**Background**

A university laboratory tests walking frames and other walking aids. Volunteers tire, and their loads can't be repeated from one trial to the next. The laboratory needs a biped walking humanoid robot that stands in for a person: it walks as people do, leans on the aid, and records what the aid does to it. A small precision machine shop will build it.

**Goals**

- Walk on a flat floor with nearly straight knees, landing on the heel and leaving from the toe: steps of at least 0.4 m, one a second.
- Stand between 1.3 and 1.65 m tall.
- Bear 300 N on each forearm while leaning on a walker.
- Hold 0.1 kg in each hand.
- Measure forces and moments in all directions at both arms and both feet.
- Walk for 45 minutes without a cable to the wall.

**Constraints**

- At most one robot a year.
- No more than 75 kg, batteries included.
- Drives run on 48 V DC, to suit the laboratory's chargers.
- It carries the laboratory's five half-size PCI cards, 175 by 107 mm.
- It hangs from the laboratory's crane between trials. The crane's spreader has four slings and keeps them clear of the head.
- A stop on the robot and one in the operator's hand must each cut every drive.
- Dry indoor use, 10 to 30 °C.
- Parts and machining should stay below €200,000.
- One robot can't pay for moulds, dies or casting patterns, and two people assemble it.

# The design

**What a straight-legged step asks**

I budget 64 kg of the 75 allowed, so one leg carries 64 × 9.81 = 628 N. With the hips 180 mm apart, that load acts 90 mm from the standing hip: 57 N m of roll. Lifting the heel about a toe hinge 112 mm ahead of the ankle takes 628 × 0.112 = 70 N m.

Straight knees can't shorten the swinging leg, so the pelvis must help. Tilting it 4° raises one hip 180 × sin 4° = 13 mm above the other. The waist therefore rolls and turns, and the trunk above it pitches and rolls to keep the chest upright.

The height adds up from the floor: ankle 104, shank 270, thigh 300, trunk axes 214, crown 604, or 1,492 mm.

**Choices that shape the body**

| Question | Chosen | Rejected | Why it loses |
|---|---|---|---|
| Gait | straight knees, moving waist | crouched walk | a thigh leaning 20° puts the knee 300 × sin 20° = 103 mm off the load: 64 N m all the time, against 31 lasting |
| Foot | sprung passive toe | one stiff sole | it tips about its end, 174 mm ahead: 109 N m, above the ankle's 103 |
| Leg drives | motor beside the gear, on a belt | motor in line with the gear | it ends 257 mm from the midplane, where the hands hang; the belt side, covers included, ends at 190 |
| Elbow gear | size 14, 350 g | size 17, 620 g | it adds 0.7 N m to a shoulder roll that has 0.4 to spare |
| Frame | plates screwed together | castings | one robot would pay for every pattern |

**One drive, many sizes**

Each main axis has a brushed motor, a toothed belt and a strain wave gear with its own crossed roller bearing. In the forks, a ball bearing carries the far side. The belt sets the final ratio, so hip roll and pitch, knees, ankle pitch and both trunk axes share one gear size, in two ratios, and one 150 W motor. That serves the cost aim.

Lasting torque is motor torque × ratio × 0.7, or less where the gear's own friction or peak limits it. For hip roll: 0.187 × 480 × 0.7 = 63 N m.

Shoulder roll has a 66:16 belt before its 100:1 gear: 0.028 × 412 × 0.7 = 8.1 N m. A 60:18 belt would give 6.5, too little to hold the arm level. Forearm yaw and wrist roll turn at 200:1, where friction leaves (0.0045 − 0.0015) × 200 × 0.9 = 0.54 N m; with a 1:1 belt it would leave 0.135. The drivers hold these axes and wrist pitch to 0.6 N m, of which 0.8 may last: 0.48.

| Axis | Needs, N m | Lasting / peak, N m |
|---|---|---|
| Hip yaw | 57 of tilt on its bearing, which allows 124 | 11 / 28 |
| Hip roll | 57 | 63 / 103 |
| Hip pitch | to be measured | 26 / 103 |
| Knee | about 25 mean, 65 at landing (estimates) | 31 / 103 |
| Ankle pitch | 70 at heel lift | 42 / 103 |
| Ankle roll | 628 × 0.048 = 30 on the sole's edge | 9 / 70 |
| Waist roll | about 29 at full lean (estimate) | 29 / 70 |
| Waist yaw | to be measured | 3 / 23.5 |
| Trunk pitch, roll | about 35 leaning 45° (estimate) | 63 / 103 |
| Shoulder pitch, elbow | 300 N × distance from the axis | 16 / 20 |
| Shoulder roll | 7.7, arm level with payload (estimate) | 8.1 / 11 |
| Shoulder yaw | to be measured | 1.5 / 2.5 |
| Forearm yaw, wrist roll | about 0.3, hand level with payload | 0.48 / 0.6 |
| Wrist pitch | about 0.4, hand level with payload (estimate) | 0.48 / 0.6 |
| Neck | about 0.15 (estimate) | 0.48 / 0.6 |
| Finger pair | 0.1 kg at 93 mm: 0.09 | 0.1 / 0.2 |

With the thumbs, that makes 39 driven axes.

**Hips, waist and foot**

The hip yaw gears hang under two lobes of a pelvis tray, on rails 30 mm deep. The waist roll axis runs between the hips, in two plates under the tray's end bars. Thigh and shank are pairs of plates joined by webs, and the webs carry the motor drivers and take their heat.

A six-axis sensor under each ankle is the only path from leg to floor. Below it come the heel, an instep that gives 4° on a rubber buffer, and a toe that lifts 60° against a spring. As the toe pushes off, the front ankle bearing sees about 1,600 N by estimate, against a static 2,850, so it is a 6002 where the other leg forks have a 6802.

**Leaning on the walker**

A sensor above each elbow measures the arm's load. The forearm rests on its drum, whose full diameter runs from 53 to 95 mm beyond the elbow axis. At 95 mm, 300 N asks 28.5 N m, and the gear gives 20. The drives fall short to keep the arm light, so before release the forearm needs a padded rest that takes the load within 40 mm of the elbow axis, and the leads that pass behind the elbow must move out from under it. With the upper arm plumb, that asks 300 × 0.04 = 12 N m of elbow and shoulder pitch, which can hold 16.

**Made once**

| Pieces | Material | Process | What it asks of the shape |
|---|---|---|---|
| Plates, crosses, webs, foot | aluminium 7075-T6 | milled from plate | flat blanks, rounded inside corners |
| Drums, sensor flanges | aluminium 6061-T6 | turned, then milled | round outsides |
| Yoke ties, rack and chest posts | aluminium 6061-T6 | bright bar, tapped | plain ends |
| Trunnions, idler posts | stainless 303 | turned, trunnions then drilled | round about one axis |
| Rack, battery shelf, switch panel | aluminium 5052-H32 | laser-cut, bent | 3 mm sheet, 3 mm bends |
| Covers, palms, fingers | PA12 | printed in powder | no mould; walls of 3 mm at thigh and shin, about 2 mm at head, shoulders, chest, backpack and belts |
| Pads and buffers | rubber | cut from sheet | constant thickness |

Many pieces serve either side, and the neck reuses the forearm drum and wrist parts. Both save programs and set-ups. Motors, gears, bearings, force sensors, drivers, batteries and the computer are bought.

**Power, leads and stopping**

Two 24 V, 9 Ah packs in series feed the drives. At an estimated 8 A, they last 9 / 8 = 1.1 h. Two smaller packs feed the computer in the backpack, whose rack is sized round the five cards.

The stop button, the operator's pendant and a watchdog each open one contactor, which cuts all drives. The pendant comes with the robot: a latching stop button in a hand-held case, with a contact that breaks 0.15 A at 48 V DC, on 3 m of two-core cord. Pulling its plug stops the robot too. The socket is sold with a bridging plug, which would let the robot run without the pendant, so that plug must be left out. Leads cross the hips, waist and shoulders in free loops. Only the gears are sealed, which is enough for a dry room.

**Building and reaching inside**

1. Fit the waist drive under the pelvis tray, then hang both legs, built on the bench.
2. Add saddle, trunk yoke, neck and chest plates. Four M8 eyes then take the slings.
3. Fit the arms, batteries, rack and leads, then the covers of backpack, chest and head.

Most motors slide 1 mm either way in slots to tension their belts. In the legs, the belts run outside the links, within reach. Fingers could reach them too, so the hip pitch and knee belts run under printed covers, each held by two screws. These end 190 mm from the midplane, 5 mm short of the hanging palms, and the shank folds inside them. The other leg belts and the bare belts at waist, trunk, elbow and wrist are still within reach of fingers, and before release each needs a removable cover; whether it clears the hanging hands and the links that fold past it has to be worked out. The switch panel stays on the rack when the backpack cover comes off.

**Check against the brief**

| Target | Verdict |
|---|---|
| Heel-to-toe steps of 0.4 m with nearly straight knees, one a second | missed so far; the step planned is 456 mm long, but it lands flat and bends the standing knee by about 40°, so the hip's height and the foot's path have to be worked out anew, then tried; the knee turns at 171°/s against an estimated 141 |
| 1.3 to 1.65 m | met, 1,492 mm |
| 75 kg | not shown yet; I budget 64 kg, and the masses of all pieces and leads have to be summed; lasting hip roll torque would run out at 71 |
| 300 N on each forearm | missed over most of the drum: with the upper arm plumb, briefly within 66 mm of the elbow, lastingly within 53 |
| 0.1 kg in each hand | to be tested; by estimate shoulder roll (8.1 N m against 7.7), forearm yaw and wrist roll (0.48 against 0.3) and wrist pitch (0.48 against 0.4) hold it with arm or hand level; what it asks of shoulder yaw has still to be measured; shoulder roll and the finger pairs (0.1 against 0.09, without the fingers' own weight) have under a tenth to spare, so their loads must be worked out from the finished arm's masses |
| Forces at arms and feet | not fully shown; there are four six-axis sensors, the arms' for 500 N against 300, but their moment ranges have to be checked against 28.5 N m at the arm and 70 at the foot, and the feet's also against the landing |
| 45 minutes | to be tested; 1.1 h by estimate |
| 48 V | met for the drives; a charger for the computer's 24 V packs comes with the robot; whether the laboratory's own suit lithium-ion packs behind a 5 A fuse is still to be asked |
| Five PCI cards | met, five slots 20.32 mm apart span 81 mm of the rack's 200, with cards drawn at 175 × 107 mm |
| Crane | met for hanging between trials, four eyes, 157 N each if shared evenly; two alone, pulled at 45°, would see 444 N each, against about 950 that DIN 580 allows an M8 eye |
| Two stops | to be tested; the operator's stop plugs into a socket on the robot |
| Dry room, 10 to 30 °C | to be tested at 30 °C, with the computer's fans running |
| Two people assemble it | to be tested; legs and arms are built on the bench |
| One a year, without moulds, dies or patterns | met |
| €200,000 | not costed; bought parts and machining have to be priced before release; served by shared drives, reused pieces and the lack of tooling |

The model still lacks a straight-kneed step, the padded forearm rests, the rerouted elbow leads, the remaining belt covers, the pendant and the 24 V charger. Other weak spots are mine too. There are no brakes, so the robot goes limp when stopped and needs its crane. Lest a stop in mid-step drop it on someone, its slings must stay hooked on, just slack, through every trial. Before release, it has to be checked that the laboratory's crane can keep pace, at 0.456 m a second, and the jolt on the eyes has to be worked out. Waist roll has no spare lasting torque, so its load at full lean must be worked out properly; if that exceeds 29 N m, the axis needs a larger motor or a smaller lean. Links meet before some joints reach their ends, so the controller must stop hip yaw short of 66°, hip roll short of 19° inward, hip pitch short of 89° forward, the knee short of 144° and the pointed foot short of 57°.

design.py (build123d, millimetres) builds the pieces and their assembly, and ends with product, the parts list, where each made piece names the folder of its shop programs. Its other words: bodies: what moves as one, the first standing still; joins: how the copies of a body hold; joints: a tree, each at 0 in the pose drawn; stops: copies that meet at the end of a range; loops: pins that close a linkage; couples: gears, screws, belts and cables; springs: their two ends; cables: drawn only; order: each copy with the way it comes from, and how far; show: about six seconds of the product at work; bends: pressed aside as the other moves; yearly: how many are made in a year; spec: the ratings, loads, sizes and flows of such a product; drives: what moves each axis; tools: tool points with their payload; balances: it walks, flies, swims or balances. Part 1 of 6:

FILE: design.py
"""X is forward, Y to its left, Z up.

Each piece is drawn in the frame of its link, for the left side, with Y outward."""
import functools
import math
from collections import defaultdict, namedtuple
from contextlib import contextmanager

from build123d import *


# ---------------------------------------------------------------- skeleton
HIP_Y = 90
THIGH = 300
SHANK = 270
ANKLE_HEIGHT = 104
TRUNK_Z = 214
SHOULDER_Y, SHOULDER_Z, SHOULDER_SLOPE = 210, 300, 15
UPPER_ARM = 254
FOREARM = 196
WRIST_DROP, WRIST_Y = 24, -3  # from the first wrist axis to the second
NECK_X, NECK_Z = -10, 340
ARCH_PIN, TOE_PIN = (66, -91), (112, -90)

PELVIS_ROLL = 2
POSE = {"waist roll": -PELVIS_ROLL, "left hip roll": -PELVIS_ROLL, "right hip roll": -PELVIS_ROLL,
        "left hip pitch": -26, "left knee": 30, "left ankle pitch": -4, "right hip pitch": 22, "right knee": 17,
        "right shoulder roll": 2, "right elbow": 38, "right wrist pitch": -8, "right thumb": 36,
        "left shoulder pitch": 30, "left shoulder roll": 2, "left elbow": 16, "left thumb": 10}

# ---------------------------------------------------------------- screws and fits
# Cap screws are class 12.9, button screws 10.9; all that go into metal are fitted with medium thread locker.
PITCH = {1.6: 0.35, 2: 0.4, 2.5: 0.45, 3: 0.5, 4: 0.7, 5: 0.8, 8: 1.25}
TAP_DRILL = {1.6: 1.25, 2: 1.6, 2.5: 2.05, 3: 2.5, 4: 3.3, 5: 4.2, 8: 6.8}
CLEAR = {1.6: 1.8, 2: 2.4, 2.5: 2.9, 3: 3.4, 4: 4.5, 5: 5.5}
CAP_HEAD = {1.6: (3, 1.5), 2: (3.8, 1.5), 2.5: (4.5, 2), 3: (5.5, 2.5), 4: (7, 3), 5: (8.5, 4)}  # ISO 4762: across, key
BUTTON_HEAD = {3: (5.7, 1.65, 2), 4: (7.6, 2.2, 2.5)}  # ISO 7380: across, high, key
COUNTERBORE = {2: 4.4, 2.5: 5.2, 3: 6.2, 4: 8, 5: 9.5}
LENGTHS = (2, 2.5, 3, 4, 5, 6, 8, 10, 12, 14, 16, 18, 20, 22, 25, 30, 35, 40)
TAPPING_PILOT = 2.3  # for ST 2.9 in nylon
LEAD_IN = 0.4
SLIP, PILOT_PLAY = 0.02, 0.1  # off the shaft, in a pilot or a bearing; across a motor's slot
DOWEL, DOWEL_PRESS, DOWEL_SLIP, DOWEL_DEEP = 3, 2.98, 3.02, 6
GLAND, GLAND_HOLE, GLAND_HIGH = 25, 25.5, 15  # M25 x 1.5 split cable gland: the looms' plugs pass its hole and its nut
CLAMP_HALF, CLAMP_HIGH, CLAMP_LONG, CLAMP_BORES = 11.5, 11, 8, (-6, 6)  # twin cable clamp

# ---------------------------------------------------------------- bought drive parts
# plate: the wall that carries it; tilt: the moment that its output bearing allows in running, N m; race: that bearing's inner ring;
# proud: how far the flange stands out of the case; sunk: of the case's screws; torque: the peak that its teeth allow again and again, N m;
# start: what its input needs to turn with no load, N m, at 100:1; at 50:1 a third more
Gear = namedtuple("Gear", "d length flange out_circle out_m out_n out_pilot case_circle case_m case_n case_pilot shaft plate thread grams tilt torque start race proud sunk", defaults=(0, 1, 0))
GEARS = {  # strain wave gear units with a crossed roller bearing and seals
    20: Gear(72, 38, 48, 34, 5, 8, 20, 62, 4, 8, 24, 8, 6, 8, 900, 91, 107, 0.069),  # the high-torque kind with the long cup: 64 N m on average
    17: Gear(64, 34, 40, 28, 4, 8, 16, 56, 3, 8, 24, 8, 6, 7, 620, 64, 71, 0.044),  # likewise: 51 N m on average
    14: Gear(54, 24, 34, 24, 4, 4, 12, 46, 3, 4, 18, 6, 6, 7, 350, 41, 20, 0.028),
    11: Gear(42, 22, 26, 18, 3, 4, 8, 35, 3, 4, 18, 6, 4, 6, 170, 9, 11, 0.011),
    5: Gear(22, 15, 14, 10, 2, 4, 4, 18, 2, 3, 8, 3, 3, 4, 30, 0.9, 0.9, 0.003),
    # For an axis without a fork: a flat gear set that a small motor can turn, in a wide bearing
    "17W": Gear(80, 24, 48, 36, 4, 8, 20, 72, 3, 12, 24, 6, 6, 7, 660, 124, 37, 0.051, race=58, proud=5.5, sunk=3),
    "11W": Gear(54, 24, 34, 24, 4, 4, 12, 46, 3, 4, 18, 6, 6, 7, 280, 41, 11, 0.011),
    "5W": Gear(30, 18, 20, 14, 2, 4, 6, 25, 2, 4, 18, 3, 3, 4, 65, 3.5, 0.9, 0.003)}
Motor = namedtuple("Motor", "d length encoder pilot shaft reach circle m n volts rpm torque grams")
MOTORS = {  # by watts; reach: of the shaft; circle: of the face screws, outside the pulley's flange; torque: lasting, N m
    150: Motor(40, 71, 12, 15, 6, 18, 32, 3, 3, 48, 7580, 0.187, 500),
    90: Motor(35, 71, 12, 13, 6, 18, 26, 2.5, 3, 48, 7500, 0.105, 360),
    60: Motor(30, 68, 11, 13, 4, 18, 22, 2.5, 3, 48, 8490, 0.088, 280),
    22: Motor(25, 43, 11, 10, 3, 16, 19, 2, 3, 48, 9600, 0.028, 135),
    4.5: Motor(16, 41, 5, 6, 2, 9, 13, 1.6, 2, 48, 12000, 0.0045, 42)}
Belt = namedtuple("Belt", "width thick lift")  # lift: from the wall to the belt, over the screw heads
BELTS = {3: Belt(6, 1.2, 5), 2: Belt(6, 0.9, 5), 1.5: Belt(3, 0.6, 2.8)}  # by pitch
BELT_SET = 1  # each motor, or its bridge, slides this far either way in slots, and is screwed down with its belt taut
BEARINGS = {"6002": (15, 32, 9), "6802": (15, 24, 5), "6800": (10, 19, 5), "684": (4, 9, 4), "626": (6, 19, 6)}
IDLER, IDLER_FOOT, IDLER_HOLE = "626", 9, 4.2
Trunnion = namedtuple("Trunnion", "bearing plate gap socket m disc pin")  # pin: from the axis to the pin that clocks it
TRUNNIONS = {"Heavy": Trunnion("6002", 11, 1, 3, 5, 42, 5), "Large": Trunnion("6802", 8, 1, 3, 4, 42, 5),
             "Medium": Trunnion("6800", 8, 4, 3, 3, 30, 3.35), "Small": Trunnion("684", 5, 1, 2, 2, 14, 0)}
CLOCK_PIN, CLOCK_PRESS, CLOCK_SLIP, CLOCK_LONG, CLOCK_OUT = 2, 1.95, 2.02, 8, 3  # a grooved pin in a drilled hole; its plain end enters a reamed one
DISC_LIFT, DISC_THICK = 1.5, 1.5
SENSOR_SCREW, SENSOR_PAIR = 6, (-2.5, 2.5)  # the home sensor's two screws: beyond the disc's rim, and across
SENSOR_D, SENSOR_HIGH, SENSOR_RING, SENSOR_HUB = 72, {"Arm": 25, "Foot": 22}, 60, 34  # six-axis force sensor and its two bolt circles
SENSOR_FLEXURE, SENSOR_RELIEF, SENSOR_RECESS = (44, 46), 1, 48  # the gap between its hub and its ring: no piece that is bolted to one may touch the other
SENSOR_BOLTS, SENSOR_SUNK = 8, 15  # the arm's is held by M3 from below, which leave the flange's top whole for the home probe
DRIVERS = {"Large": (54, 40, 15, 70), "Small": (44, 30, 10, 30), "Triple": (36, 30, 9, 25),
           "Junction": (80, 40, 10, 55), "Shank": (44, 30, 10, 25)}  # drivers and plug boards: long, wide, high, grams
PLUG_ROWS = {"Junction": (("signals 1", "in", "signals 2"), 7), "Shank": (("in",), 3), "Triple": (("in",), 3)}  # inlets, and how many outlets
DRIVER_BASE = 2

# A drive: the gear stands on the wall's face at `face` and points `way` along `axis`; `motor` is in the wall's plane, from the gear,
# and gives way to the nearest belt of whole teeth. The drivers hold each joint to its `peak`, in N m.
# A motor that is `bridged` faces the wall from the belt's side. idlers: along and across the line of centres.
# probe: the home sensor stands beside the gear, at that angle, and looks at the driven plate. turn: of the gear's case on its wall.
# plug: where the motor's tail has no room behind it, its socket is in the encoder's side, at that angle to the belt.
Drive = namedtuple("Drive", "kind gear ratio watts pitch teeth axis face way centre motor peak idlers bridged key probe turn plug", defaults=(None, False, 180, None, 0, None))
# The legs' motors and ratios are sized for 64 kg on one leg and a step a second: the hip rolls against 57 N m (lasting 63); the knee bears
# 25 on the mean of a stride and 65 as the foot takes the weight (lasting 31, peak 103), and folds at 141 degrees a second (171 at most); the ankle
# lifts the heel with 70 to 85 (peak 103; 35 on both feet, lasting 42). Hip yaw's bearing is tilted by 57.
HIP_YAW = Drive("Hip yaw", "17W", 100, 60, 2, (44, 22), "z", 74, -1, (0, HIP_Y), (-76, -24), 28, key=70, probe=-32.7, turn=15)
HIP_ROLL = Drive("Hip roll", 20, 160, 150, 3, (60, 20), "x", 72, -1, (0, 0), (0, -66), 103, (46, 19))
HIP_PITCH = Drive("Hip pitch", 20, 100, 150, 3, (40, 20), "y", 78, -1, (0, 0), (36, -138), 103)
KNEE = Drive("Knee", 20, 100, 150, 3, (48, 20), "y", HIP_PITCH.face, -1, (0, -THIGH), (36, 64), 103, (49, 18))
ANKLE_PITCH = Drive("Ankle pitch", 20, 160, 150, 3, (40, 20), "y", 68, -1, (0, -SHANK), (0, 95), 103, (56, 18))
ANKLE_ROLL = Drive("Ankle roll", 17, 100, 90, 3, (28, 20), "x", -68, 1, (0, 0), (-55, -54), 70)
# Waist roll: the upper body's 16 degrees of lean ask 29 N m for as long as they are held, which the 4:1 belt gives
WAIST_ROLL = Drive("Waist roll", 17, 100, 90, 3, (72, 18), "x", -95, 1, (0, 0), (0, -62), 70.4)
WAIST_YAW = Drive("Waist yaw", "17W", 100, 22, 2, (60, 20), "z", 103, 1, (0, 0), (50, 0), 23.5, bridged=True, probe=180)
TRUNK_PITCH = Drive("Trunk pitch", 20, 160, 150, 3, (60, 20), "y", -76, 1, (0, TRUNK_Z), (-115, -43), 103)
TRUNK_ROLL = Drive("Trunk roll", 20, 160, 150, 3, (60, 20), "x", -72, 1, (0, 0), (0, 109), 103, key=90)
SHOULDER_PITCH = Drive("Shoulder pitch", 14, 100, 60, 2, (66, 20), "y", -108, 1, (0, 0), (86, 0), 20, bridged=True, probe=180, plug=0)
SHOULDER_ROLL = Drive("Shoulder roll", 11, 100, 22, 2, (66, 16), "x", 54, -1, (0, 0), (-61, 14), 11)  # the level arm asks 7.7 N m for as long as it is held
SHOULDER_YAW = Drive("Shoulder yaw", "11W", 100, 22, 2, (22, 22), "z", -96, -1, (0, 0), (0, 18), 2.5, bridged=True, probe=-90, turn=45, plug=-60)  # a walker tilts it by 25 N m
ELBOW = Drive("Elbow", 14, 100, 60, 2, (72, 22), "y", 30, -1, (0, -UPPER_ARM), (0, 70), 20, (46, 15))
# Forearm yaw and wrist roll take 2:1 of their 200:1 in the belt, so that the gear's own friction leaves the motor two thirds of its torque
FOREARM_YAW = Drive("Forearm yaw", "5W", 100, 4.5, 1.5, (36, 18), "z", -95, -1, (0, 0), (0, 15.5), 0.6, bridged=True, probe=-90, plug=90)
WRIST_PITCH = Drive("Wrist pitch", 5, 100, 4.5, 1.5, (44, 18), "y", 26, -1, (0, 0), (0, 29.5), 0.6)
WRIST_ROLL = Drive("Wrist roll", 5, 100, 4.5, 1.5, (36, 18), "x", -22, 1, (WRIST_Y, -WRIST_DROP), (0, WRIST_DROP), 0.6, probe=-90)
EFFICIENCY, LOADED = 0.7, 0.9  # of belt and gear at the motor's lasting torque; and of what the gear's starting torque leaves
PROBE, PROBE_GAP, PROBE_MARK = 4, 1.5, 2.4
BRIDGE_WIDE = {60: 30, 22: 24, 4.5: 15}
BRIDGE_FEET = {60: 20, 22: 17, 4.5: 11.2}

# The far side of a fork: the bearing lies in the wall's outer face at `face`; `sensor` is the angle at which the home sensor stands.
Support = namedtuple("Support", "size axis face way centre sensor")
HIP_ROLL_END = Support("Large", "x", -49, -1, (0, 0), 90)
HIP_PITCH_END = Support("Large", "y", -54, -1, (0, 0), -75)
KNEE_END = Support("Large", "y", -54, -1, (0, -THIGH), 75)
ANKLE_PITCH_END = Support("Large", "y", -45, -1, (0, -SHANK), 90)
ANKLE_ROLL_END = Support("Heavy", "x", 47, 1, (0, 0), -90)  # the toe pushes off beyond it: 1,600 N, against a static rating of 2,850
WAIST_ROLL_END = Support("Large", "x", 103, 1, (0, 0), -90)
TRUNK_PITCH_END = Support("Large", "y", 68, 1, (0, TRUNK_Z), -90)
TRUNK_ROLL_END = Support("Large", "x", 63, 1, (0, 0), 90)
SHOULDER_ROLL_END = Support("Medium", "x", -53, -1, (0, 0), 180)
ELBOW_END = Support("Medium", "y", -35, -1, (0, -UPPER_ARM), 90)
WRIST_END = Support("Small", "y", -24, -1, (0, 0), 90)

# ---------------------------------------------------------------- frames
WEB = 8  # cross members that take screws in their edges
SKIN = 3  # floor of a lightening pocket
MOTOR_BAY = 20.5  # radius of the pocket round the screws of a 150 W motor
CROSS_WALL, CROSS_END_WALL, CROSS_HALF = 7, 9, 24
TRAY_TOP, TRAY_HALF, TRAY_FRONT, TRAY_BACK, TRAY_RIM, TRAY_OPENING = 92, 68, 107, -107, 5, 50
LOBE_R, MOTOR_LOBE_R, RAIL_BOTTOM, RAIL_START = 48, 30, 62, 42  # solid rails join each lobe to both end bars
TRAY_SCREWS, TRAY_DOWELS = (-38, -14, 14, 38), (-26, 26)
TIE_Z, TIE_WIDE = -39, 12
SADDLE_HALF, SADDLE_SCREWS, HOUSING_R, HOUSING_STEP = 20, (-12, 12), 45, 113
YOKE_BASE, YOKE_HALF, YOKE_SCREWS, YOKE_DOWELS = 12, 30, (-15, 0, 15), (-25, 25)
YOKE_FLOOR, YOKE_SUNK, YOKE_CHANNEL = 7, 2.5, 23  # the trusses' lobes dip into the channel
CHEEK_R, CHEEK_THICK = 44, 10
YOKE_TIES = ((15, TRUNK_Z + 45), (-112, 134))
TIE_D = 12
HIP_TOP, HIP_TOP_HALF, HIP_TOP_SCREWS, HIP_TOP_SUNK = 13, 23, (-17, 17), 4.5
HIP_TENON, HIP_LIP, HIP_NOSE_SCREWS, HIP_NOSE_DOWELS = 2, 6, (-15, 0, 15), (-7.5, 7.5)  # its nose is housed in the front plate, and takes the roll torque there
THIGH_BACK, THIGH_FRONT, THIGH_PLATE, THIGH_HEAD, THIGH_RIM = 2, 66, 10, 42, 6
THIGH_WEB_X, THIGH_WEB_Z, THIGH_WEB_SCREWS = 61, (-232, -138), (-218, -185, -152)
THIGH_BAR_X, THIGH_BAR_Z, THIGH_BAR_SCREWS = 8, (-198, -148), (-193, -153)
THIGH_COVER_Z, THIGH_COVER_FACE, THIGH_COVER_X, THIGH_COVER_SCREWS = (-268, -108), (-234, -140), 98, ((60, -252), (58, -122))
THIGH_DRIVERS = {"knee": (-13, -207), "hip yaw": (-13, -163), "hip roll": (45, -207), "hip pitch": (45, -163)}
THIGH_DOWELS, THIGH_LOOM = (-196, -173), (16, -173)
BELT_COVER_FEET, BELT_COVER_FOOT, BELT_COVER_HIGH = (-39, 24), 3, 12  # its screws: along the belt from the gear, and beyond the motor; thickness of a foot
SHANK_BACK, SHANK_FRONT = -28, 32
DECK_TOP, DECK_THICK, DECK_SCREWS = -48, 10, (-14, 0, 14)
KNEE_LUG, KNEE_LUG_SCREWS, KNEE_LUG_DOWELS = 10, (-17, 0, 17), (-8.5, 8.5)
SHANK_WEB, SHANK_WEB_X, SHANK_WEB_Z, SHANK_WEB_SCREWS = 14, -22, (-154, -60), (-147, -104, -82, -67)
SHANK_DRIVERS = {"ankle roll": (15.5, -92), "ankle pitch": (15.5, -133)}
SHANK_DOWELS, SHANK_SPLITTER = (-120, 23), (12, 36)
SHIN_COVER_Z, SHIN_COVER_X, SHIN_COVER_SCREWS = (-215, -52), 43, ((25, -203), (25, -116), (25, -68))
ANKLE_BUFFER, ANKLE_BUFFER_AT = (20, 6), 19  # long and thick; from the knuckle of the inner plate's rear edge
GUARD_R, GUARD_SCREWS = 49, ((0, -22), (0, 14))
ANKLE_FLOOR_TOP, ANKLE_FLOOR, ANKLE_FLOOR_HALF, ANKLE_FLOOR_SCREWS, ANKLE_FLOOR_DOWELS = -49, 10, 27, (-9, 0, 9), (-17, 17)
ANKLE_REAR_TOP = 30  # the rear plate is cut off here, to pass the pitch motor as the foot is pointed
ANKLE_BOSS = -38  # above it the front plate is thick, for its bearing; below, it clears the instep
SOLE = 3
HEEL_BACK, HEEL_HALF, HEEL_NOSE, HEEL_NOSE_HALF = -50, 40, 78, 28
INSTEP_BACK, INSTEP_HALF, INSTEP_NOSE_HALF = 48, 45, 36
INSTEP_NOTCH = (92, 18, -70)  # in its top: back, half width, floor
INSTEP_RECESS, INSTEP_HOLES = (6.5, 1.5), [(62, -61), (74, -63.5)]  # in its sides: radius round the arch pin and depth; two blind holes
BUFFER_LONG, BUFFER_THICK, ARCH_LIP = 10, 6, 3
TOE_TIP, TOE_HALF, TOE_TOP, TOE_ROOT, TOE_TAIL, TOE_LIFT, ARCH_GIVE = 174, 48, -84, 12, 15, 60, 4
TOE_HOLES = [(160, -22), (160, 22)]
FOOT_PIN, SPRING_HALF, SPRING_WIRE, SPRING_FREE = 8, 6, 1.2, 30  # free, the toe spring's leg stands 30 degrees below the flat toe
TRUSS_THICK, TRUSS_TOP, TRUSS_LOBE, TRUSS_RIB = 12, 352, 46, 9
SHOULDER_PLATE_HALF, SHOULDER_PLATE_SCREWS, SHOULDER_PLATE_DOWEL = 56, (-50, -36, 36, 50), -43
EYE_Y = 45
TOP_FRAME, TOP_FRAME_HALF, TOP_FRAME_SCREWS, TOP_FRAME_DOWELS = 10, 68, (-62, -24, 24, 62), (-12, 12)
FORK_PAD = 33  # the driver stands on it, clear of the home probe
FORK_HALF, FORK_SCREWS, FORK_DOWEL, FORK_COVER_SCREWS = 28, (-20, -7), 11.5, (2, 21)
DRUM_D, DRUM_BORE, DRUM_TOP, SKIRT_D, DRUM_CIRCLE = 84, 74, -40, 78, 79
ARM_DECK, ARM_EAR_HALF, ARM_EAR_TOP, ARM_DRIVER, ARM_WEB_SCREWS, ARM_CLAMP_X = 6, 14, 16, (-3, 0), (-12, 6), -20
DRUM_WALL, DRUM_BAY_R, DRUM_BAY_HALF = 2, 6.5, 29  # between its screws a drum's wall is milled thin, over so many degrees either way
ARM_VENTS, FOREARM_VENTS = (12, 4.5), (8, 6)  # in the skirts: how many, how wide
HOOD_R, HOOD_BOTTOM = 44, -46
FLANGE_D, FLANGE_THICK, FLANGE_SUNK, FLANGE_POCKETS = 82, 10, 4.5, (13, 58)  # the pockets between its screws, underneath: diameter and circle
ELBOW_HALF, ELBOW_HEAD_BOTTOM, ELBOW_DISC, ELBOW_CHANNEL, ELBOW_SCREWS = 24, -192, 7, 16.5, [(x, z) for x in (-20.3, 20.3) for z in (-172, -187)]
ELBOW_DOWELS, ELBOW_CLAMP, ELBOW_RECESS, ELBOW_WALL = [(-20.3, -179.5), (20.3, -179.5)], (1.5, -177), 4.5, 4
FOREARM_D, FOREARM_BORE, FOREARM_TOP, FOREARM_CIRCLE, FOREARM_LID = 62, 52, -53, 57, 5
FOREARM_SKIRT, LEAD_X, LEAD_HOLE = (43, 40), 22, 6
CAGE_D, CAGE_THICK, CAGE_RODS, CAGE_WEB_SCREWS = 58, 6, [(x, y) for x in (-22, 22) for y in (-12, 12)], (-11.5, 11.5)
WRIST_FORK = 39  # from the cage's end disc to the wrist axis
WRIST_WALLS, WRIST_BLOCK_HALF, WRIST_BLOCK_FRONT = ((-18, -12), (6, 11)), 8.5, 9
WRIST_SCREWS, WRIST_CHEEK_SCREWS = (-7, 7), (-11, 11)
TONGUE_THICK, TONGUE_HALF, TONGUE_SCREWS, TONGUE_END = 8, 5, (-41, -50), -55
PALM_ROOT, PALM_HALF, PALM_THICK, PALM_LID = -34, 45, 11, 2
KNUCKLE_Z, PAIR_X, PAIR_SPAN, FINGER_X, FINGER_WIDE, FINGER_R = -132, 22.5, 19.1, 9.75, 14.5, 8.5
PHALANX, FINGER_TIPS, TIP_R = 42, {"Long": 51, "Short": 31}, 6.5
LINK_FOOT, LINK_EYE = (-5.3, 3.7), (2.5, 4.5)  # from the knuckle, and from the tip's pin: the tip curls 107 degrees on the knuckle's 80
LINK_PLAY, SHIM_HIGH = 0.3, 14
GRIP_THICK, GRIP_HALF, GRIP_START, PALM_GRIP = 1, 6, 15, (-38, 20, -114, -74)  # rubber pads on the finger tips and the palm
FINGER_BELTS = {1: 20, -1: 37}  # by pair: about so far from knuckle to motor
FINGER_BELT_WIDE, FINGER_BELT_WAY = 4, 9  # its pulley fills the gap between two fingers; the room round each pulley's axis
MICRO = (12, 10, 30)  # micro gear motor: wide, high, long
THUMB_AT, THUMB_HUB, THUMB_LONG, THUMB_ANGLE = (35, -66), 12, 86, 30
PALM_SCREWS = ((11, -80), (-20, -80), (-35, -112))

# ---------------------------------------------------------------- covers
WALL, LEG_WALL = 2, 3
HEAD_ROWS = [  # height over the trunk axes, back, front, half width
    (392, 26, 76, 20), (408, -6, 84, 36), (423, -29, 88, 46), (438, -48, 90, 54), (453, -62, 91, 60), (471, -73, 91, 66), (493, -79, 91, 70),
    (515, -81, 91, 72), (538, -80, 90, 71), (558, -75, 85, 67), (574, -67, 77, 60), (587, -55, 64, 50), (596, -41, 49, 38), (602, -23, 31, 23), (604, -3, 11, 6)]
HEAD_FULL = 2.3
HEAD_RIM = ((-66, 455), (62, 398))
CHEST_SIDE = [(20, 25), (164, 25), (198, 95), (198, 205), (188, 295), (164, 338), (20, 338)]
CHEST_FRONT = [(104, 25), (122, 90), (122, 205), (116, 295), (102, 338)]
CHEST_CORNER, CHEST_ROUND, ARM_SWEEP = 14, 9, 113
CHEST_OPENING = [(0, 0), (108, 0), (60, 85), (60, 200), (84, 300), (84, 360), (0, 360)]
CHEST_POSTS, CHEST_HOLES = [(-95, 211), (95, 211)], [(120, 246), (120, 284)]
PACK_SIDE = [(-290, -24), (-20, -24), (-20, 394), (-268, 384), (-311, 295)]
PACK_FRONT = [(135, -24), (135, 292), (112, 394)]
PACK_ROUND, PACK_SUNK = 10, 2.4  # its lower screws end inside the rack's floor, under the logic packs
PACK_OPENING = [(-144, -40), (0, -40), (0, 420), (-66, 420), (-90, 356), (-135, 335), (-172, 298), (-190, 240), (-173, 155), (-144, 98)]
SHOULDER_ROWS = [(-112, -66, 80, -49, 60, 18), (-25, -66, 80, -38, 63, 18), (19, -66, 80, -38, 39, 10), (33, -54, 60, -43, 29, 6)]  # y, back, front, bottom, top, bevel
SHOULDER_ROOT = ((-93, -49), (-111, 63))
SHOULDER_SLOT, SHOULDER_HOLES = 47, [(62, -14), (-54, -28)]
MAST_AT, MAST_HIGH, MAST_D = (-326, -112, 280), 104, 15
HATCH = (59, 105, 120, 277)  # the window round the switch panel

# ---------------------------------------------------------------- electrics
SHEET, BEND_R = 3, 3
RACK_X, RACK_HALF, RACK_Z, RACK_SHELVES = -150, 100, (-16, 340), (-275, -245)
RACK_POSTS = [(-62, 122), (62, 122), (-46, 314), (46, 314)]
RACK_DRIVERS = {"waist roll": ("Large", (30, 80)), "trunk pitch": ("Large", (-30, 80)), "trunk roll": ("Large", (0, 165)), "waist yaw": ("Small", (0, 239)),
                "left shoulder pitch": ("Small", (32, 205)), "right shoulder pitch": ("Small", (-32, 205)), "neck": ("Triple", (0, 275)), "trunk": ("Junction", (0, 122))}
ARM_JUNCTION = (80, 205)  # it stands upright, with its outlets outward
RACK_SIDE_X, RACK_SIDE_Z = -233, (96, 224)
SUPPLY_AT, CONVERTER, CONTACTOR, TERMINALS = (-193, 160), (56, 110, 26), (46, 64, 40), (12, 4, -4, -12)
CARD_LONG, CARD_HIGH, CARD_Y = 175, 107, [20.32 * (k - 2) for k in range(5)]  # half-size PCI
BACKPLANE_SCREWS = [(y, z) for y in (-58, 58) for z in (176, 319)]
Fan = namedtuple("Fan", "side thick screws watts grams")
FANS = {"CPU": Fan(60, 15, 50, 2, 45), "Pack": Fan(80, 15, 71.5, 2.4, 65)}
COOLER_AT, COOLER_BASE, COOLER_HIGH, COOLER_FINS = (-232, 262), 4, 24, 13  # on the back of the CPU board: with its fan 0.9 K/W, or 27 K at 30 W
PACK_FAN_X, PACK_FAN_AT, GRILLE_SLOT, GRILLE_PITCH = -295, (-20, 235), 4, 6.5  # it blows 45 m3/h of room air between the cards: 6 K at 90 W
STANDOFF = 7
GUARD_SIZE, GUARD_AT = (72, 52), (60, 19)  # the guard board, under the power board
GUARD_PLUGS = {"guard chain": (18, 20), "guard lines": (-12, 20), "guard sense": (-30, 0)}
BOARD_SIZE, BOARD_THICK, BOARD_AT, BOARD_INSET = (150, 110), 1.6, (0, 105), 5
LIMBS, LIMB_PITCH, PLUG_HIGH = ("left arm", "left leg", "trunk", "right leg", "right arm"), 25, 12
BOARD_PLUGS = {**{f"{limb} loom": (LIMB_PITCH * (k - 2), -44) for k, limb in enumerate(LIMBS)},  # from the board's middle, seen from behind
               "battery plus": (36, 44), "battery minus": (32, 23), "to contactor": (54, 40), "from contactor": (48, 8), "coil": (-4, 20),
               "start": (-52, 48), "watchdog": (-20, 48), "pendant loop": (-6, 48), "stop loop": (5, 48), "charger": (3, 38)}
SIGNAL_SIZE, SIGNAL_X, SIGNAL_POST, SIGNAL_PITCH, SIGNAL_ROWS = (200, 64), -243, 75, 36, 14  # it lies over the logic packs
SIGNAL_PLUGS = {"logic supply": (18, 0), **{f"{limb} {plug}": (SIGNAL_PITCH * (k - 2) + s * SIGNAL_ROWS / 2, v) for k, limb in enumerate(LIMBS)  # to the right, and forward
                                            for plug, s, v in (("signals", 1, 0), ("channels", -1, 0), ("pairs", -1, -20))}}
SWITCH_X, SWITCH_FRONT, SWITCH_EDGE, SWITCH_Z, SWITCH_HOLE = -295, -197, 54, (116, 281), 22.3  # the switch panel, on the rack's left flange
SWITCHES = {"Stop button": (82, 254), "Key switch": (82, 210), "Pendant socket": (82, 174), "Charging socket": (82, 138)}
SWITCH_SCREWS = [(-227, z) for z in (128, 172, 216)]  # behind the converter
VENT, SWITCH_VENTS, ROOF_VENTS = 40, [(-256, z) for z in (148, 198, 248)], [(-185, y) for y in (-72, -24, 24, 72)]  # for air, and to save weight
PACK_SCREWS = {"bottom": [(-260, -80), (-260, 80)], "top": [(-215, -75), (-215, 75)]}
LOOM_HOLES = {"right leg": (-174, -70), "left leg": (-174, -32)}
LOGIC_PACK, LOGIC_PACK_AT = (76, 84, 55), [(-232, -47), (-232, 47)]
MOTOR_PACK, MOTOR_PACK_AT = (80, 84, 112), [(118, -43), (118, 43)]
SHELF_Z, SHELF_FRONT, SHELF_HALF, SHELF_TOP = 34, 160, 97, 130
SHELF_SCREWS = [(-46, 72), (46, 72), (-62, 122), (62, 122)]
CHEST_SCREWS = [(125, -92), (125, 92)]
TRUSS_HUB = (0, 245)
POST_D = 10


# ================================================================ sketches and features
AXES = {"x": Vector(1, 0, 0), "y": Vector(0, 1, 0), "z": Vector(0, 0, 1)}
BOTTOM = (Align.CENTER, Align.CENTER, Align.MIN)
HERE = [(0, 0)]


def sin(degrees):
    return math.sin(math.radians(degrees))


def cos(degrees):
    return math.cos(math.radians(degrees))


def spot(axis, w, u=0, v=0):
    """The point at w along the axis; u and v are the other two coordinates, in their order."""
    return Vector(*{"x": (w, u, v), "y": (u, w, v), "z": (u, v, w)}[axis])


def aim(axis, w, way, at=(0, 0), turn=0):
    """A place whose z points that way along the axis."""
    return Plane(spot(axis, w, *at), spot(axis, 0, cos(turn), sin(turn)), AXES[axis] * way).location


def polar(r, angle, centre=(0, 0)):
    return centre[0] + r * cos(angle), centre[1] + r * sin(angle)


def ring(d, n, centre=(0, 0), turn=0):
    return [polar(d / 2, turn + (k + 0.5) * 360 / n, centre) for k in range(n)]


def row(us, v):
    return [(u, v) for u in us]


def column(u, vs):
    return [(u, v) for v in vs]


def both_sides(points):
    """Half an outline, from the bottom up, and its mirror image."""
    return [*points, *[(-p[0], *p[1:]) for p in reversed(points) if p[0]]]


def tangents(circles):
    """Where a line leaves each circle and meets the next, anticlockwise; a negative radius is passed on its other side."""
    runs = []
    for (x0, y0, r0), (x1, y1, r1) in zip(circles, circles[1:] + circles[:1]):
        out = math.degrees(math.atan2(y1 - y0, x1 - x0) - math.acos(max(-1, min(1, round((r0 - r1) / math.hypot(x1 - x0, y1 - y0), 12)))))
        runs.append((polar(r0, out, (x0, y0)), polar(r1, out, (x1, y1)), out))
    return runs


def wrapped(*circles):
    """The face inside a band laid round circles (u, v, radius)."""
    runs, edges = tangents(list(circles)), []
    for (x, y, r), (_, arrive, a0), (leave, end, a1) in zip(circles, runs[-1:] + runs, runs):
        if r:
            sweep = (a1 - a0) % 360 if r > 0 else -((a0 - a1) % 360)
            edges.append(Edge.make_three_point_arc(arrive, polar(r, a0 + sweep / 2, (x, y)), leave))
        if math.dist(leave, end) > 1e-4:
            edges.append(Edge.make_line(leave, end))
    return Face(Wire(edges))


def moved_in(points, by):
    """The corners of an anticlockwise polygon whose sides have moved inward; by: one size, or one for each corner."""
    corners = []
    for k, (a, b, c) in enumerate(zip(points[-1:] + points, points, points[1:] + points[:1])):
        n0, n1 = (Vector(p[1] - q[1], q[0] - p[0]).normalized() for p, q in ((a, b), (b, c)))
        shift = (n0 + n1) * ((by[k] if isinstance(by, list) else by) / (1 + n0.dot(n1)))
        corners.append((b[0] + shift.X, b[1] + shift.Y))
    return corners


def polygon(points, radius=0):
    """An anticlockwise polygon with rounded corners; a third number is that corner's own radius."""
    points, radii = list(points), []
    for a, b, c in zip(points[-1:] + points, points, points[1:] + points[:1]):
        left = (b[0] - a[0]) * (c[1] - b[1]) - (b[1] - a[1]) * (c[0] - b[0])
        radii.append(math.copysign(b[2] if len(b) > 2 else radius, left))
    return wrapped(*[(*centre, r) for centre, r in zip(moved_in(points, radii), radii)])


def box(u0, u1, v0, v1, radius=0):
    return polygon([(u0, v0), (u1, v0), (u1, v1), (u0, v1)], radius)


def disc(d, at=(0, 0)):
    return Face(Wire.make_circle(d / 2, Plane((*at, 0))))


def window(points, rib, radius):
    """The opening between ribs that run along these corners."""
    return polygon(moved_in(list(points), rib / 2), radius)


def pad(axis, w0, w1, *faces, mode=Mode.ADD):
    """Extrudes sketches from w0 to w1 along the axis."""
    plane = {"x": Plane.YZ.offset(w0), "y": Plane.XZ.offset(-w0), "z": Plane.XY.offset(w0)}[axis]
    extrude([plane * face for face in faces], abs(w1 - w0), dir=AXES[axis] * math.copysign(1, w1 - w0), mode=mode)


def pocket(axis, w0, w1, *faces):
    pad(axis, w0, w1, *faces, mode=Mode.SUBTRACT)


def turned(profile):
    """The solid of a half section (radius, z) about z."""
    return Solid.revolve(Face(Wire.make_polygon([(r, 0, z) for r, z in profile])), 360, Axis.Z)


def holes(axis, w, way, points, profile):
    """Holes of a half section (radius, depth), entered at w and running that way."""
    tool = turned([(0, 0), *profile] + ([(0, profile[-1][1])] if profile[-1][0] else []))
    add([aim(axis, w, way, p) * tool for p in points], mode=Mode.SUBTRACT)


def drilled(axis, w, way, points, d, depth):
    holes(axis, w, way, points, [(d / 2, 0), (d / 2, depth)])


def seat(axis, w, way, points, d, depth):
    """An H7 bore with its lead-in."""
    holes(axis, w, way, points, [(d / 2 + LEAD_IN, 0), (d / 2, LEAD_IN), (d / 2, depth)])


def cleared(axis, w, way, points, m, depth, sunk=0):
    """Clearance holes, counterbored `sunk` deep."""
    head = [(COUNTERBORE[m] / 2, 0), (COUNTERBORE[m] / 2, sunk)] if sunk else []
    holes(axis, w, way, points, [*head, (CLEAR[m] / 2, sunk), (CLEAR[m] / 2, depth)])


def slotted(axis, w, way, points, wide, depth, angle):
    """Slots that let a motor slide along its belt."""
    pocket(axis, w, w + way * depth, *[wrapped(*[(*polar(s * BELT_SET, angle, p), wide / 2) for s in (1, -1)]) for p in points])


def thread_depth(m):
    return 2 * m + 1


def blind_thread(m):
    depth, core = thread_depth(m), TAP_DRILL[m] / 2
    floor = depth + 3 * PITCH[m]
    return [(m / 2, 0), (m / 2, depth), (core, depth), (core, floor), (0, floor + 0.6 * core)]


def pin_seat(d, depth):
    """A reamed blind hole, with the drill's point."""
    core = round(d - 0.2, 1) / 2
    return [(d / 2, 0), (d / 2, depth), (core, depth), (0, depth + 0.6 * core)]


DOWEL_SEAT = pin_seat(DOWEL_PRESS, DOWEL_DEEP + 1)


def tapped(axis, w, way, points, m, through=0):
    """Tapped holes: through a wall of that thickness, or blind with the drill's run-out."""
    if through:
        return drilled(axis, w, way, points, m, through)
    holes(axis, w, way, points, blind_thread(m))


def dowel_seats(axis, w, way, points):
    holes(axis, w, way, points, DOWEL_SEAT)


def dowel_holes(axis, w, way, points, wall):
    drilled(axis, w, way, points, DOWEL_SLIP, wall)


def faceted(side, front, inset, corner=0):
    """A convex body from its side outline and half its front outline, set in all round; corner: a bevel down both front corners."""
    with BuildPart() as body:
        pad("y", -400, 400, polygon(moved_in(side, inset)))
        pad("x", -400, 400, polygon(moved_in(both_sides(front), inset)), mode=Mode.INTERSECT)
        if corner:
            x, y = max(p[0] for p in side), max(p[0] for p in front)
            plan = [(-400, -2 * y), (x - y - corner, -2 * y), (x + y - corner, 0), (x - y - corner, 2 * y), (-400, 2 * y)]
            pad("z", -400, 800, polygon(moved_in(plan, inset)), mode=Mode.INTERSECT)
    return body.part.solid()


def softened(core, radius):
    """The body grown by a radius, which rounds all its edges."""
    return core.offset_3d([], radius, kind=Kind.ARC)


def mirrored(shape):
    """The right-hand form of a left piece."""
    with BuildPart() as part:
        add(shape)
        mirror(about=Plane.XZ, mode=Mode.REPLACE)
    return part.part


# ---------------------------------------------------------------- what drives and supports ask of their walls
def bearing_angle(d):
    return math.degrees(math.atan2(d.motor[1], d.motor[0]))


def along_belt(d, along, across=0):
    return polar(across, bearing_angle(d) + 90, polar(along, bearing_angle(d), d.centre))


def centres_of(d):
    return belt_centres(d.pitch, d.teeth, math.hypot(*d.motor), d.idlers)


def motor_at(d):
    return along_belt(d, centres_of(d))


def wall_of(d):
    """The face of the drive's wall on the belt's side."""
    return d.face - d.way * GEARS[d.gear].plate


def output_of(d):
    return d.face + d.way * GEARS[d.gear].length


def case_screws(d):
    return ring(GEARS[d.gear].case_circle, GEARS[d.gear].case_n, d.centre, bearing_angle(d) + d.turn)


def motor_screws(d):
    return ring(MOTORS[d.watts].circle, MOTORS[d.watts].n, motor_at(d), bearing_angle(d))


def output_screws(d, centre=(0, 0)):
    return ring(GEARS[d.gear].out_circle, GEARS[d.gear].out_n, centre)


def motor_way(d):
    """The opening in which a motor's can slides as its belt is set."""
    return wrapped(*[(*along_belt(d, centres_of(d) + s * BELT_SET), MOTORS[d.watts].d / 2 + 0.5) for s in (1, -1)])


def idlers_of(d):
    return [along_belt(d, d.idlers[0], s * d.idlers[1]) for s in (-1, 1)] if d.idlers else []


def bridge_feet(d):
    return [along_belt(d, centres_of(d), s * BRIDGE_FEET[d.watts]) for s in (-1, 1)]


def probe_at(d, centre=None):
    return polar(GEARS[d.gear].d / 2 + PROBE / 2 + 0.6, d.probe, centre or d.centre)


def bridge_sizes(watts):
    """Gap under a motor bridge, its deck, and its screws."""
    belt = BELTS[1.5 if watts < 10 else 2]
    return 2 * belt.lift + belt.width, 3 if watts < 10 else 4, 2 if watts < 10 else 3


def drive_holes(d):
    """Pilots and screw holes for the gear, the motor and the idlers."""
    gear, motor, into = GEARS[d.gear], MOTORS[d.watts], (d.axis, d.face, -d.way)
    seat(*into, [d.centre], gear.case_pilot, gear.plate)
    cleared(d.axis, wall_of(d), d.way, case_screws(d), gear.case_m, gear.plate, gear.sunk)
    if d.bridged:
        tapped(*into, bridge_feet(d), bridge_sizes(d.watts)[2], gear.plate)
    else:
        slotted(*into, [motor_at(d)], motor.pilot + PILOT_PLAY, gear.plate, bearing_angle(d))
        slotted(*into, motor_screws(d), CLEAR[motor.m], gear.plate, bearing_angle(d))
    if d.idlers:
        tapped(*into, idlers_of(d), 4, gear.plate)
    if d.probe is not None:
        tapped(*into, [probe_at(d)], PROBE, gear.plate)


def output_holes(d, wall, sunk=0):
    """Pilot and screw holes in the wall that the gear's flange drives."""
    gear = GEARS[d.gear]
    seat(d.axis, output_of(d), d.way, HERE, gear.out_pilot, min(wall, 12))
    cleared(d.axis, output_of(d) + d.way * wall, -d.way, output_screws(d), gear.out_m, wall, sunk)


def home_mark(d, wall):
    """The hole that the probe finds."""
    drilled(d.axis, output_of(d), d.way, [probe_at(d, (0, 0))], PROBE_MARK, wall)


def sensor_at(s):
    return polar(TRUNNIONS[s.size].disc / 2 + SENSOR_SCREW, s.sensor, s.centre)


def sensor_screws(s):
    return [polar(across, s.sensor + 90, sensor_at(s)) for across in SENSOR_PAIR]


def journal_wall(s):
    """The face of the turning link that takes the trunnion."""
    return s.face - s.way * (TRUNNIONS[s.size].plate + TRUNNIONS[s.size].gap)


def inside_of(s):
    return s.face - s.way * TRUNNIONS[s.size].plate


def bearing_holes(s):
    """The bearing's seat, with a shoulder for its outer ring, and the home sensor's screws."""
    kind = TRUNNIONS[s.size]
    _, outer, width = BEARINGS[kind.bearing]
    seat(s.axis, s.face, -s.way, [s.centre], outer, width)
    drilled(s.axis, s.face, -s.way, [s.centre], outer - (1.5 if outer < 30 else 3), kind.plate)
    tapped(s.axis, s.face, -s.way, sensor_screws(s), 2, kind.plate)


def trunnion_holes(s, wall=0, also=()):
    """Socket, thread, and the seat of the pin that clocks the home disc; also: that seat's angle where the piece is turned over for the right side."""
    kind = TRUNNIONS[s.size]
    floor = journal_wall(s) - s.way * kind.socket
    seat(s.axis, journal_wall(s), -s.way, HERE, BEARINGS[kind.bearing][0], kind.socket)
    tapped(s.axis, floor, -s.way, HERE, kind.m, wall and wall - kind.socket)
    if kind.pin:
        r, depth = CLOCK_PRESS / 2, wall - kind.socket if wall else CLOCK_LONG - CLOCK_OUT + 1
        holes(s.axis, floor, -s.way, [polar(kind.pin, a) for a in (s.sensor, *also)], [(r, 0), (r, depth), *([] if wall else [(0, depth + 0.6 * r)])])


def driver_screws(size, at, turn=0):
    return [polar(DRIVERS[size][0] / 2 - 4, turn + half, at) for half in (0, 180)]


# ================================================================ bought parts
def hex_socket(key, top, depth):
    pocket("z", top, top - depth, polygon([polar(key / 2 / cos(30), 60 * k) for k in range(6)]))


def shank(m, length):
    return [(0, -length), (0.38 * m, -length), (m / 2, 0.12 * m - length), (m / 2, 0)]


def make_cap_screw(m, length):
    head, key = CAP_HEAD[m]
    with BuildPart() as screw:
        add(turned([*shank(m, length), (head / 2, 0), (head / 2, 0.9 * m), (head / 2 - 0.08 * m, m), (0, m)]))
        hex_socket(key, m, 0.55 * m)
    return screw.part


def make_button_screw(m, length):
    head, high, key = BUTTON_HEAD[m]
    with BuildPart() as screw:
        add(turned([*shank(m, length), (head / 2, 0), (head / 2, 0.15 * high), (0.44 * head, 0.45 * high), (0.24 * head, high), (0, high)]))
        hex_socket(key, high, 0.6 * high)
    return screw.part


def make_set_screw(m, length):
    with BuildPart() as screw:
        add(turned([*shank(m, length), (0, 0)]))
        hex_socket(m / 2 if m > 2 else 0.9, 0, m / 2)
    return screw.part


def make_tapping_screw(length):
    with BuildPart() as screw:
        add(turned([*shank(2.9, length), (2.8, 0), (2.8, 1.3), (1.8, 2.2), (0, 2.2)]))
        pocket("z", 2.2, 0.8, box(-1.4, 1.4, -0.3, 0.3), box(-0.3, 0.3, -1.4, 1.4))
    return screw.part


def make_dowel(d, length):
    with BuildPart() as pin:
        Cylinder(d / 2, length, align=BOTTOM)
        chamfer(pin.edges().filter_by(GeomType.CIRCLE), 0.1 * d)
    return pin.part


def make_knurled_pin(length, band, headed):
    """A knurled or grooved pin. Its crests rise to 2.25 and bite into the bore, but are drawn flush"""
    with BuildPart() as pin:
        add(make_dowel(PIN, length))
        if headed:  # ISO 8746
            add(turned([(0, length - 0.5), (PIN / 2, length - 0.5), (PIN / 2, length), (1.8, length), (1.7, length + 0.6), (0.9, length + 1.2), (0, length + 1.3)]))
        pocket("z", *band, *[polygon([polar(0.43 * PIN, a), polar(0.6 * PIN, a - 12), polar(0.6 * PIN, a + 12)]) for a in range(0, 360, 45)])
    return pin.part


def make_standoff(m, length):
    with BuildPart() as post:
        pad("z", 0, length, polygon([polar((m + 2.5) / 2 / cos(30), 60 * k) for k in range(6)]))
        drilled("z", 0, 1, HERE, m, length)
    return post.part


def make_spacer():
    with BuildPart() as spacer:
        pad("z", 0, STANDOFF, disc(6) - disc(3.2))
    return spacer.part


def make_bearing(name, which):
    """The inner ring, the outer ring with its shields, or both as one."""
    bore, outer, width = BEARINGS[name]
    split, lip = bore / 2 + 0.16 * (outer - bore), outer / 2 - 0.16 * (outer - bore)
    inner = [(bore / 2, 0), (split, 0), (split, width), (bore / 2, width)]
    start = split + (0.05 if which == "outer" else 0)
    rest = [(start, 0.3), (lip, 0.3), (lip, 0), (outer / 2, 0), (outer / 2, width), (lip, width), (lip, width - 0.3), (start, width - 0.3)]
    with BuildPart() as bearing:
        add([turned(p) for p in {"inner": [inner], "outer": [rest], "whole": [inner, rest]}[which]])
    return bearing.part


def flat_of(d):
    """From a shaft's axis to its flat."""
    return d / 2 - (0.5 if d > 2 else 0.2)


def shaft_flat(d, z0, z1):
    pocket("z", z0, z1, box(flat_of(d), d, -d, d))


def gear_inside(g):
    """Thickness of the case's lid and of the flange, and the height and radius of the roller race."""
    return g.length / 4, g.thread + 1, g.length - g.proud - g.thread / 2, (g.race or g.flange) / 2


def make_gear_case(size):
    """Circular spline, outer race and lid with the input bearings."""
    g = GEARS[size]
    lid, _, race, ring_r = gear_inside(g)
    r, bore, pilot, top = ring_r + 0.05, g.shaft / 2 + 0.03, (g.case_pilot - SLIP) / 2, g.length - g.proud
    with BuildPart() as case:
        add(turned([(bore, -2), (pilot - 0.3, -2), (pilot, -1.7), (pilot, 0), (g.d / 2, 0), (g.d / 2, 0.4 * g.length), (g.d / 2 - 0.5, 0.45 * g.length),
                    (g.d / 2, 0.5 * g.length), (g.d / 2, top - 1), (g.d / 2 - 1, top), (r, top), (r, race + 1), (r + 1, race), (r, race - 1), (r, lid), (bore, lid)]))
        drilled("z", 0, 1, ring(g.case_circle, g.case_n), g.case_m, g.thread)
    return case.part


def make_flexspline(size):
    """The cup, with the inner race and the output flange."""
    g = GEARS[size]
    (lid, flange, race, r), pilot = gear_inside(g), (g.out_pilot - SLIP) / 2
    step_in = [(r, g.length - g.proud), (g.flange / 2, g.length - g.proud)] if g.race else []
    with BuildPart() as cup:
        add(turned([(r - 0.6, lid + 0.5), (r, lid + 0.5), (r, race - 1), (r + 1, race), (r, race + 1), *step_in, (g.flange / 2, g.length), (pilot, g.length), (pilot, g.length + 1.7),
                    (pilot - 0.3, g.length + 2), (0, g.length + 2), (0, g.length - flange), (r - 0.6, g.length - flange)]))
        drilled("z", g.length, -1, ring(g.out_circle, g.out_n), g.out_m, g.thread)
    return cup.part


def make_wave_generator(size):
    g = GEARS[size]
    belt, (lid, _, _, cup) = BELTS[2 if g.shaft > 3 else 1.5], gear_inside(g)
    end, r, cam = -g.plate - belt.lift - belt.width - 0.5, g.shaft / 2, cup - 0.65
    with BuildPart() as wave:
        add(turned([(0, end), (r - 0.3, end), (r, end + 0.3), (r, lid + 0.1), (r + 2, lid + 0.1), (r + 2, lid + 0.8), (cam, lid + 0.8), (cam, lid + g.length / 4), (0, lid + g.length / 4)]))
        shaft_flat(g.shaft, end, end + belt.width + 2)
    return wave.part


def motor_thread(m):
    return 1.5 * m.m + 1


def make_motor_case(watts, plug=None):
    """Can and magnet, with the encoder on the tail; the shaft points to -z. The socket is in the tail, or in the encoder's side toward +x."""
    m = MOTORS[watts]
    r, bore, pilot, end, tail = m.d / 2, m.shaft / 2 + 0.03, (m.pilot - SLIP) / 2, motor_thread(m) + 1, m.length + m.encoder
    with BuildPart() as case:
        add(turned([(bore, -1.5), (pilot - 0.3, -1.5), (pilot, -1.2), (pilot, 0), (r, 0), (r, m.length), (0.85 * r, m.length), (0.85 * r, tail), (0, tail), (0, tail - 2),
                    (bore, tail - 2), (bore, m.length - end), (0.75 * r, m.length - end), (0.75 * r, end), (bore, end)]))
        drilled("z", 0, 1, ring(m.circle, m.n, turn=plug or 0), m.m, motor_thread(m))
        if plug is None:
            pocket("z", tail, tail - 1.5, box(-0.2 * r, 0.2 * r, -0.55 * r, 0.55 * r))
        else:
            pocket("x", r, 0.5 * r, box(-0.55 * r, 0.55 * r, m.length + 0.2 * m.encoder, tail - 0.2 * m.encoder))
    return case.part

def make_motor_rotor(watts):
    m = MOTORS[watts]
    r, coil, end, tail = m.shaft / 2, 0.375 * m.d - 0.5, motor_thread(m) + 1.1, m.length + m.encoder - 3
    with BuildPart() as rotor:
        add(turned([(0, -m.reach), (r - 0.2, -m.reach), (r, 0.2 - m.reach), (r, end), (coil, end), (coil, m.length - end), (r, m.length - end), (r, tail), (0, tail)]))
        shaft_flat(m.shaft, -m.reach, -4)
    return rotor.part


def pulley_r(pitch, teeth):
    return teeth * pitch / (2 * math.pi) - pitch / 8


def set_screw_of(pitch, teeth, bore):
    """Thread and length of a pulley's set screw, which lies in a groove and ends below the root of the teeth."""
    room = pulley_r(pitch, teeth) - 0.3 * pitch - flat_of(bore) - 0.1
    return 3 if pitch > 1.5 else 2, max(n for n in LENGTHS if n <= min(room, 20))


def make_pulley(pitch, teeth, bore, flanged, d_bore=False, width=None):
    r, half = pulley_r(pitch, teeth), (width or BELTS[pitch].width) / 2 + 0.1
    at = lambda radius, k: polar(radius, 360 * (k + 0.5) / teeth)
    rim = [Edge.make_three_point_arc(at(r, k + a), at(middle, k + (a + b) / 2), at(r, k + b)) for k in range(teeth) for a, b, middle in ((-0.2, 0.2, r), (0.2, 0.8, r - 0.3 * pitch))]
    dish = [(bore / 2 + 4, half + 0.4), (bore / 2 + 4, half - 0.6), (r - 4.5, half - 0.6), (r - 4.5, half + 0.4)] if r > 15 else []
    side = [*dish, *([(r + pitch / 2, half + 0.4), (r + pitch / 2, half), (r - pitch / 2, half)] if flanged else [(r - pitch / 2, half + 0.4)])]
    with BuildPart() as pulley:
        add([turned([(bore / 2, -half - 0.4), *[(x, -z) for x, z in side], *reversed(side), (bore / 2, half + 0.4)]), Solid.extrude(Pos(0, 0, -half) * Face(Wire(rim), [Wire.make_circle(r - pitch / 2 - 0.2)]), (0, 0, 2 * half))])
        if d_bore:
            pad("z", -half - 0.4, half + 0.4, disc(bore + 1) - d_hole(bore - SLIP, flat_of(bore)))
        else:
            drilled("x", 0, 1, HERE, set_screw_of(pitch, teeth, bore)[0], r + 1)
    return pulley.part


def belt_circles(pitch, teeth, centres, idlers, out):
    """The circles that a belt runs round, at `out` from its toothed side."""
    thick, roller = BELTS[pitch].thick, BEARINGS[IDLER][1] / 2
    pinch = lambda s: [(idlers[0], s * idlers[1], out - roller - thick)] if idlers else []
    return [(0, 0, pulley_r(pitch, teeth[0]) + out), *pinch(-1), (centres, 0, pulley_r(pitch, teeth[1]) + out), *pinch(1)]


def belt_length(pitch, teeth, centres, idlers):
    """Along its cords."""
    circles = belt_circles(pitch, teeth, centres, idlers, pitch / 8)
    runs = tangents(circles)
    return sum(math.dist(a, b) + abs(r) * math.radians((math.copysign(1, r) * (out - before[2])) % 360) for (_, _, r), before, (a, b, out) in zip(circles, runs[-1:] + runs, runs))


def belt_centres(pitch, teeth, centres, idlers=None):
    """The nearest distance at which a belt of whole teeth is taut."""
    length = pitch * round(belt_length(pitch, teeth, centres, idlers) / pitch)
    for _ in range(4):
        centres += (length - belt_length(pitch, teeth, centres, idlers)) / 2
    return round(centres, 2)


def make_belt(pitch, teeth, centres, idlers, width):
    thick = BELTS[pitch].thick
    with BuildPart() as belt:
        pad("z", -width / 2, width / 2, wrapped(*belt_circles(pitch, teeth, centres, idlers, thick)))
        pocket("z", -width / 2, width / 2, wrapped(*belt_circles(pitch, teeth, centres, idlers, 0)))
    return belt.part


def make_home_sensor():
    """A slotted photo sensor; its screws lie beside the origin, and the disc's rim passes through the slot at -x."""
    with BuildPart() as sensor:
        pad("z", 0, 2, box(-SENSOR_SCREW - 3.5, 0, -3, 3), box(-2.5, 2.5, SENSOR_PAIR[0] - 2.5, SENSOR_PAIR[1] + 2.5, 1))
        pad("z", 2, 5.5, box(-SENSOR_SCREW - 3.5, -2.5, -3, 3))
        pocket("z", DISC_LIFT - 0.5, DISC_LIFT + DISC_THICK + 0.5, box(-SENSOR_SCREW - 4, 1 - SENSOR_SCREW, -4, 4))
        cleared("z", 2, -1, column(0, SENSOR_PAIR), 2, 2)
    return sensor.part


def probe_length(size):
    return GEARS[size].plate + GEARS[size].length - PROBE_GAP


def make_probe(size):
    """A reflective photo sensor in a threaded barrel."""
    with BuildPart() as probe:
        add(turned([*shank(PROBE, probe_length(size)), (0, 0)]))
        pad("z", 0, 2.4, polygon([polar(2.75 / cos(30), 60 * k) for k in range(6)]))
    return probe.part


def make_force_sensor(kind):
    r, high = SENSOR_D / 2, SENSOR_HIGH[kind]
    with BuildPart() as sensor:
        add(turned([(0, 0), (r - 1, 0), (r, 1), (r, high - 1), (r - 1, high), (0, high)]))
        if kind == "Foot":
            drilled("z", high, -1, ring(SENSOR_RING, 4), 4, thread_depth(4))
        else:
            cleared("z", 0, 1, ring(SENSOR_RING, SENSOR_BOLTS), 3, high, SENSOR_SUNK)
        drilled("z", 0, 1, ring(SENSOR_HUB, 4), 4, thread_depth(4))
        for z, way in ((0, 1), (high, -1)):
            pocket("z", z, z + way, disc(SENSOR_FLEXURE[1]) - disc(SENSOR_FLEXURE[0]))
    return sensor.part
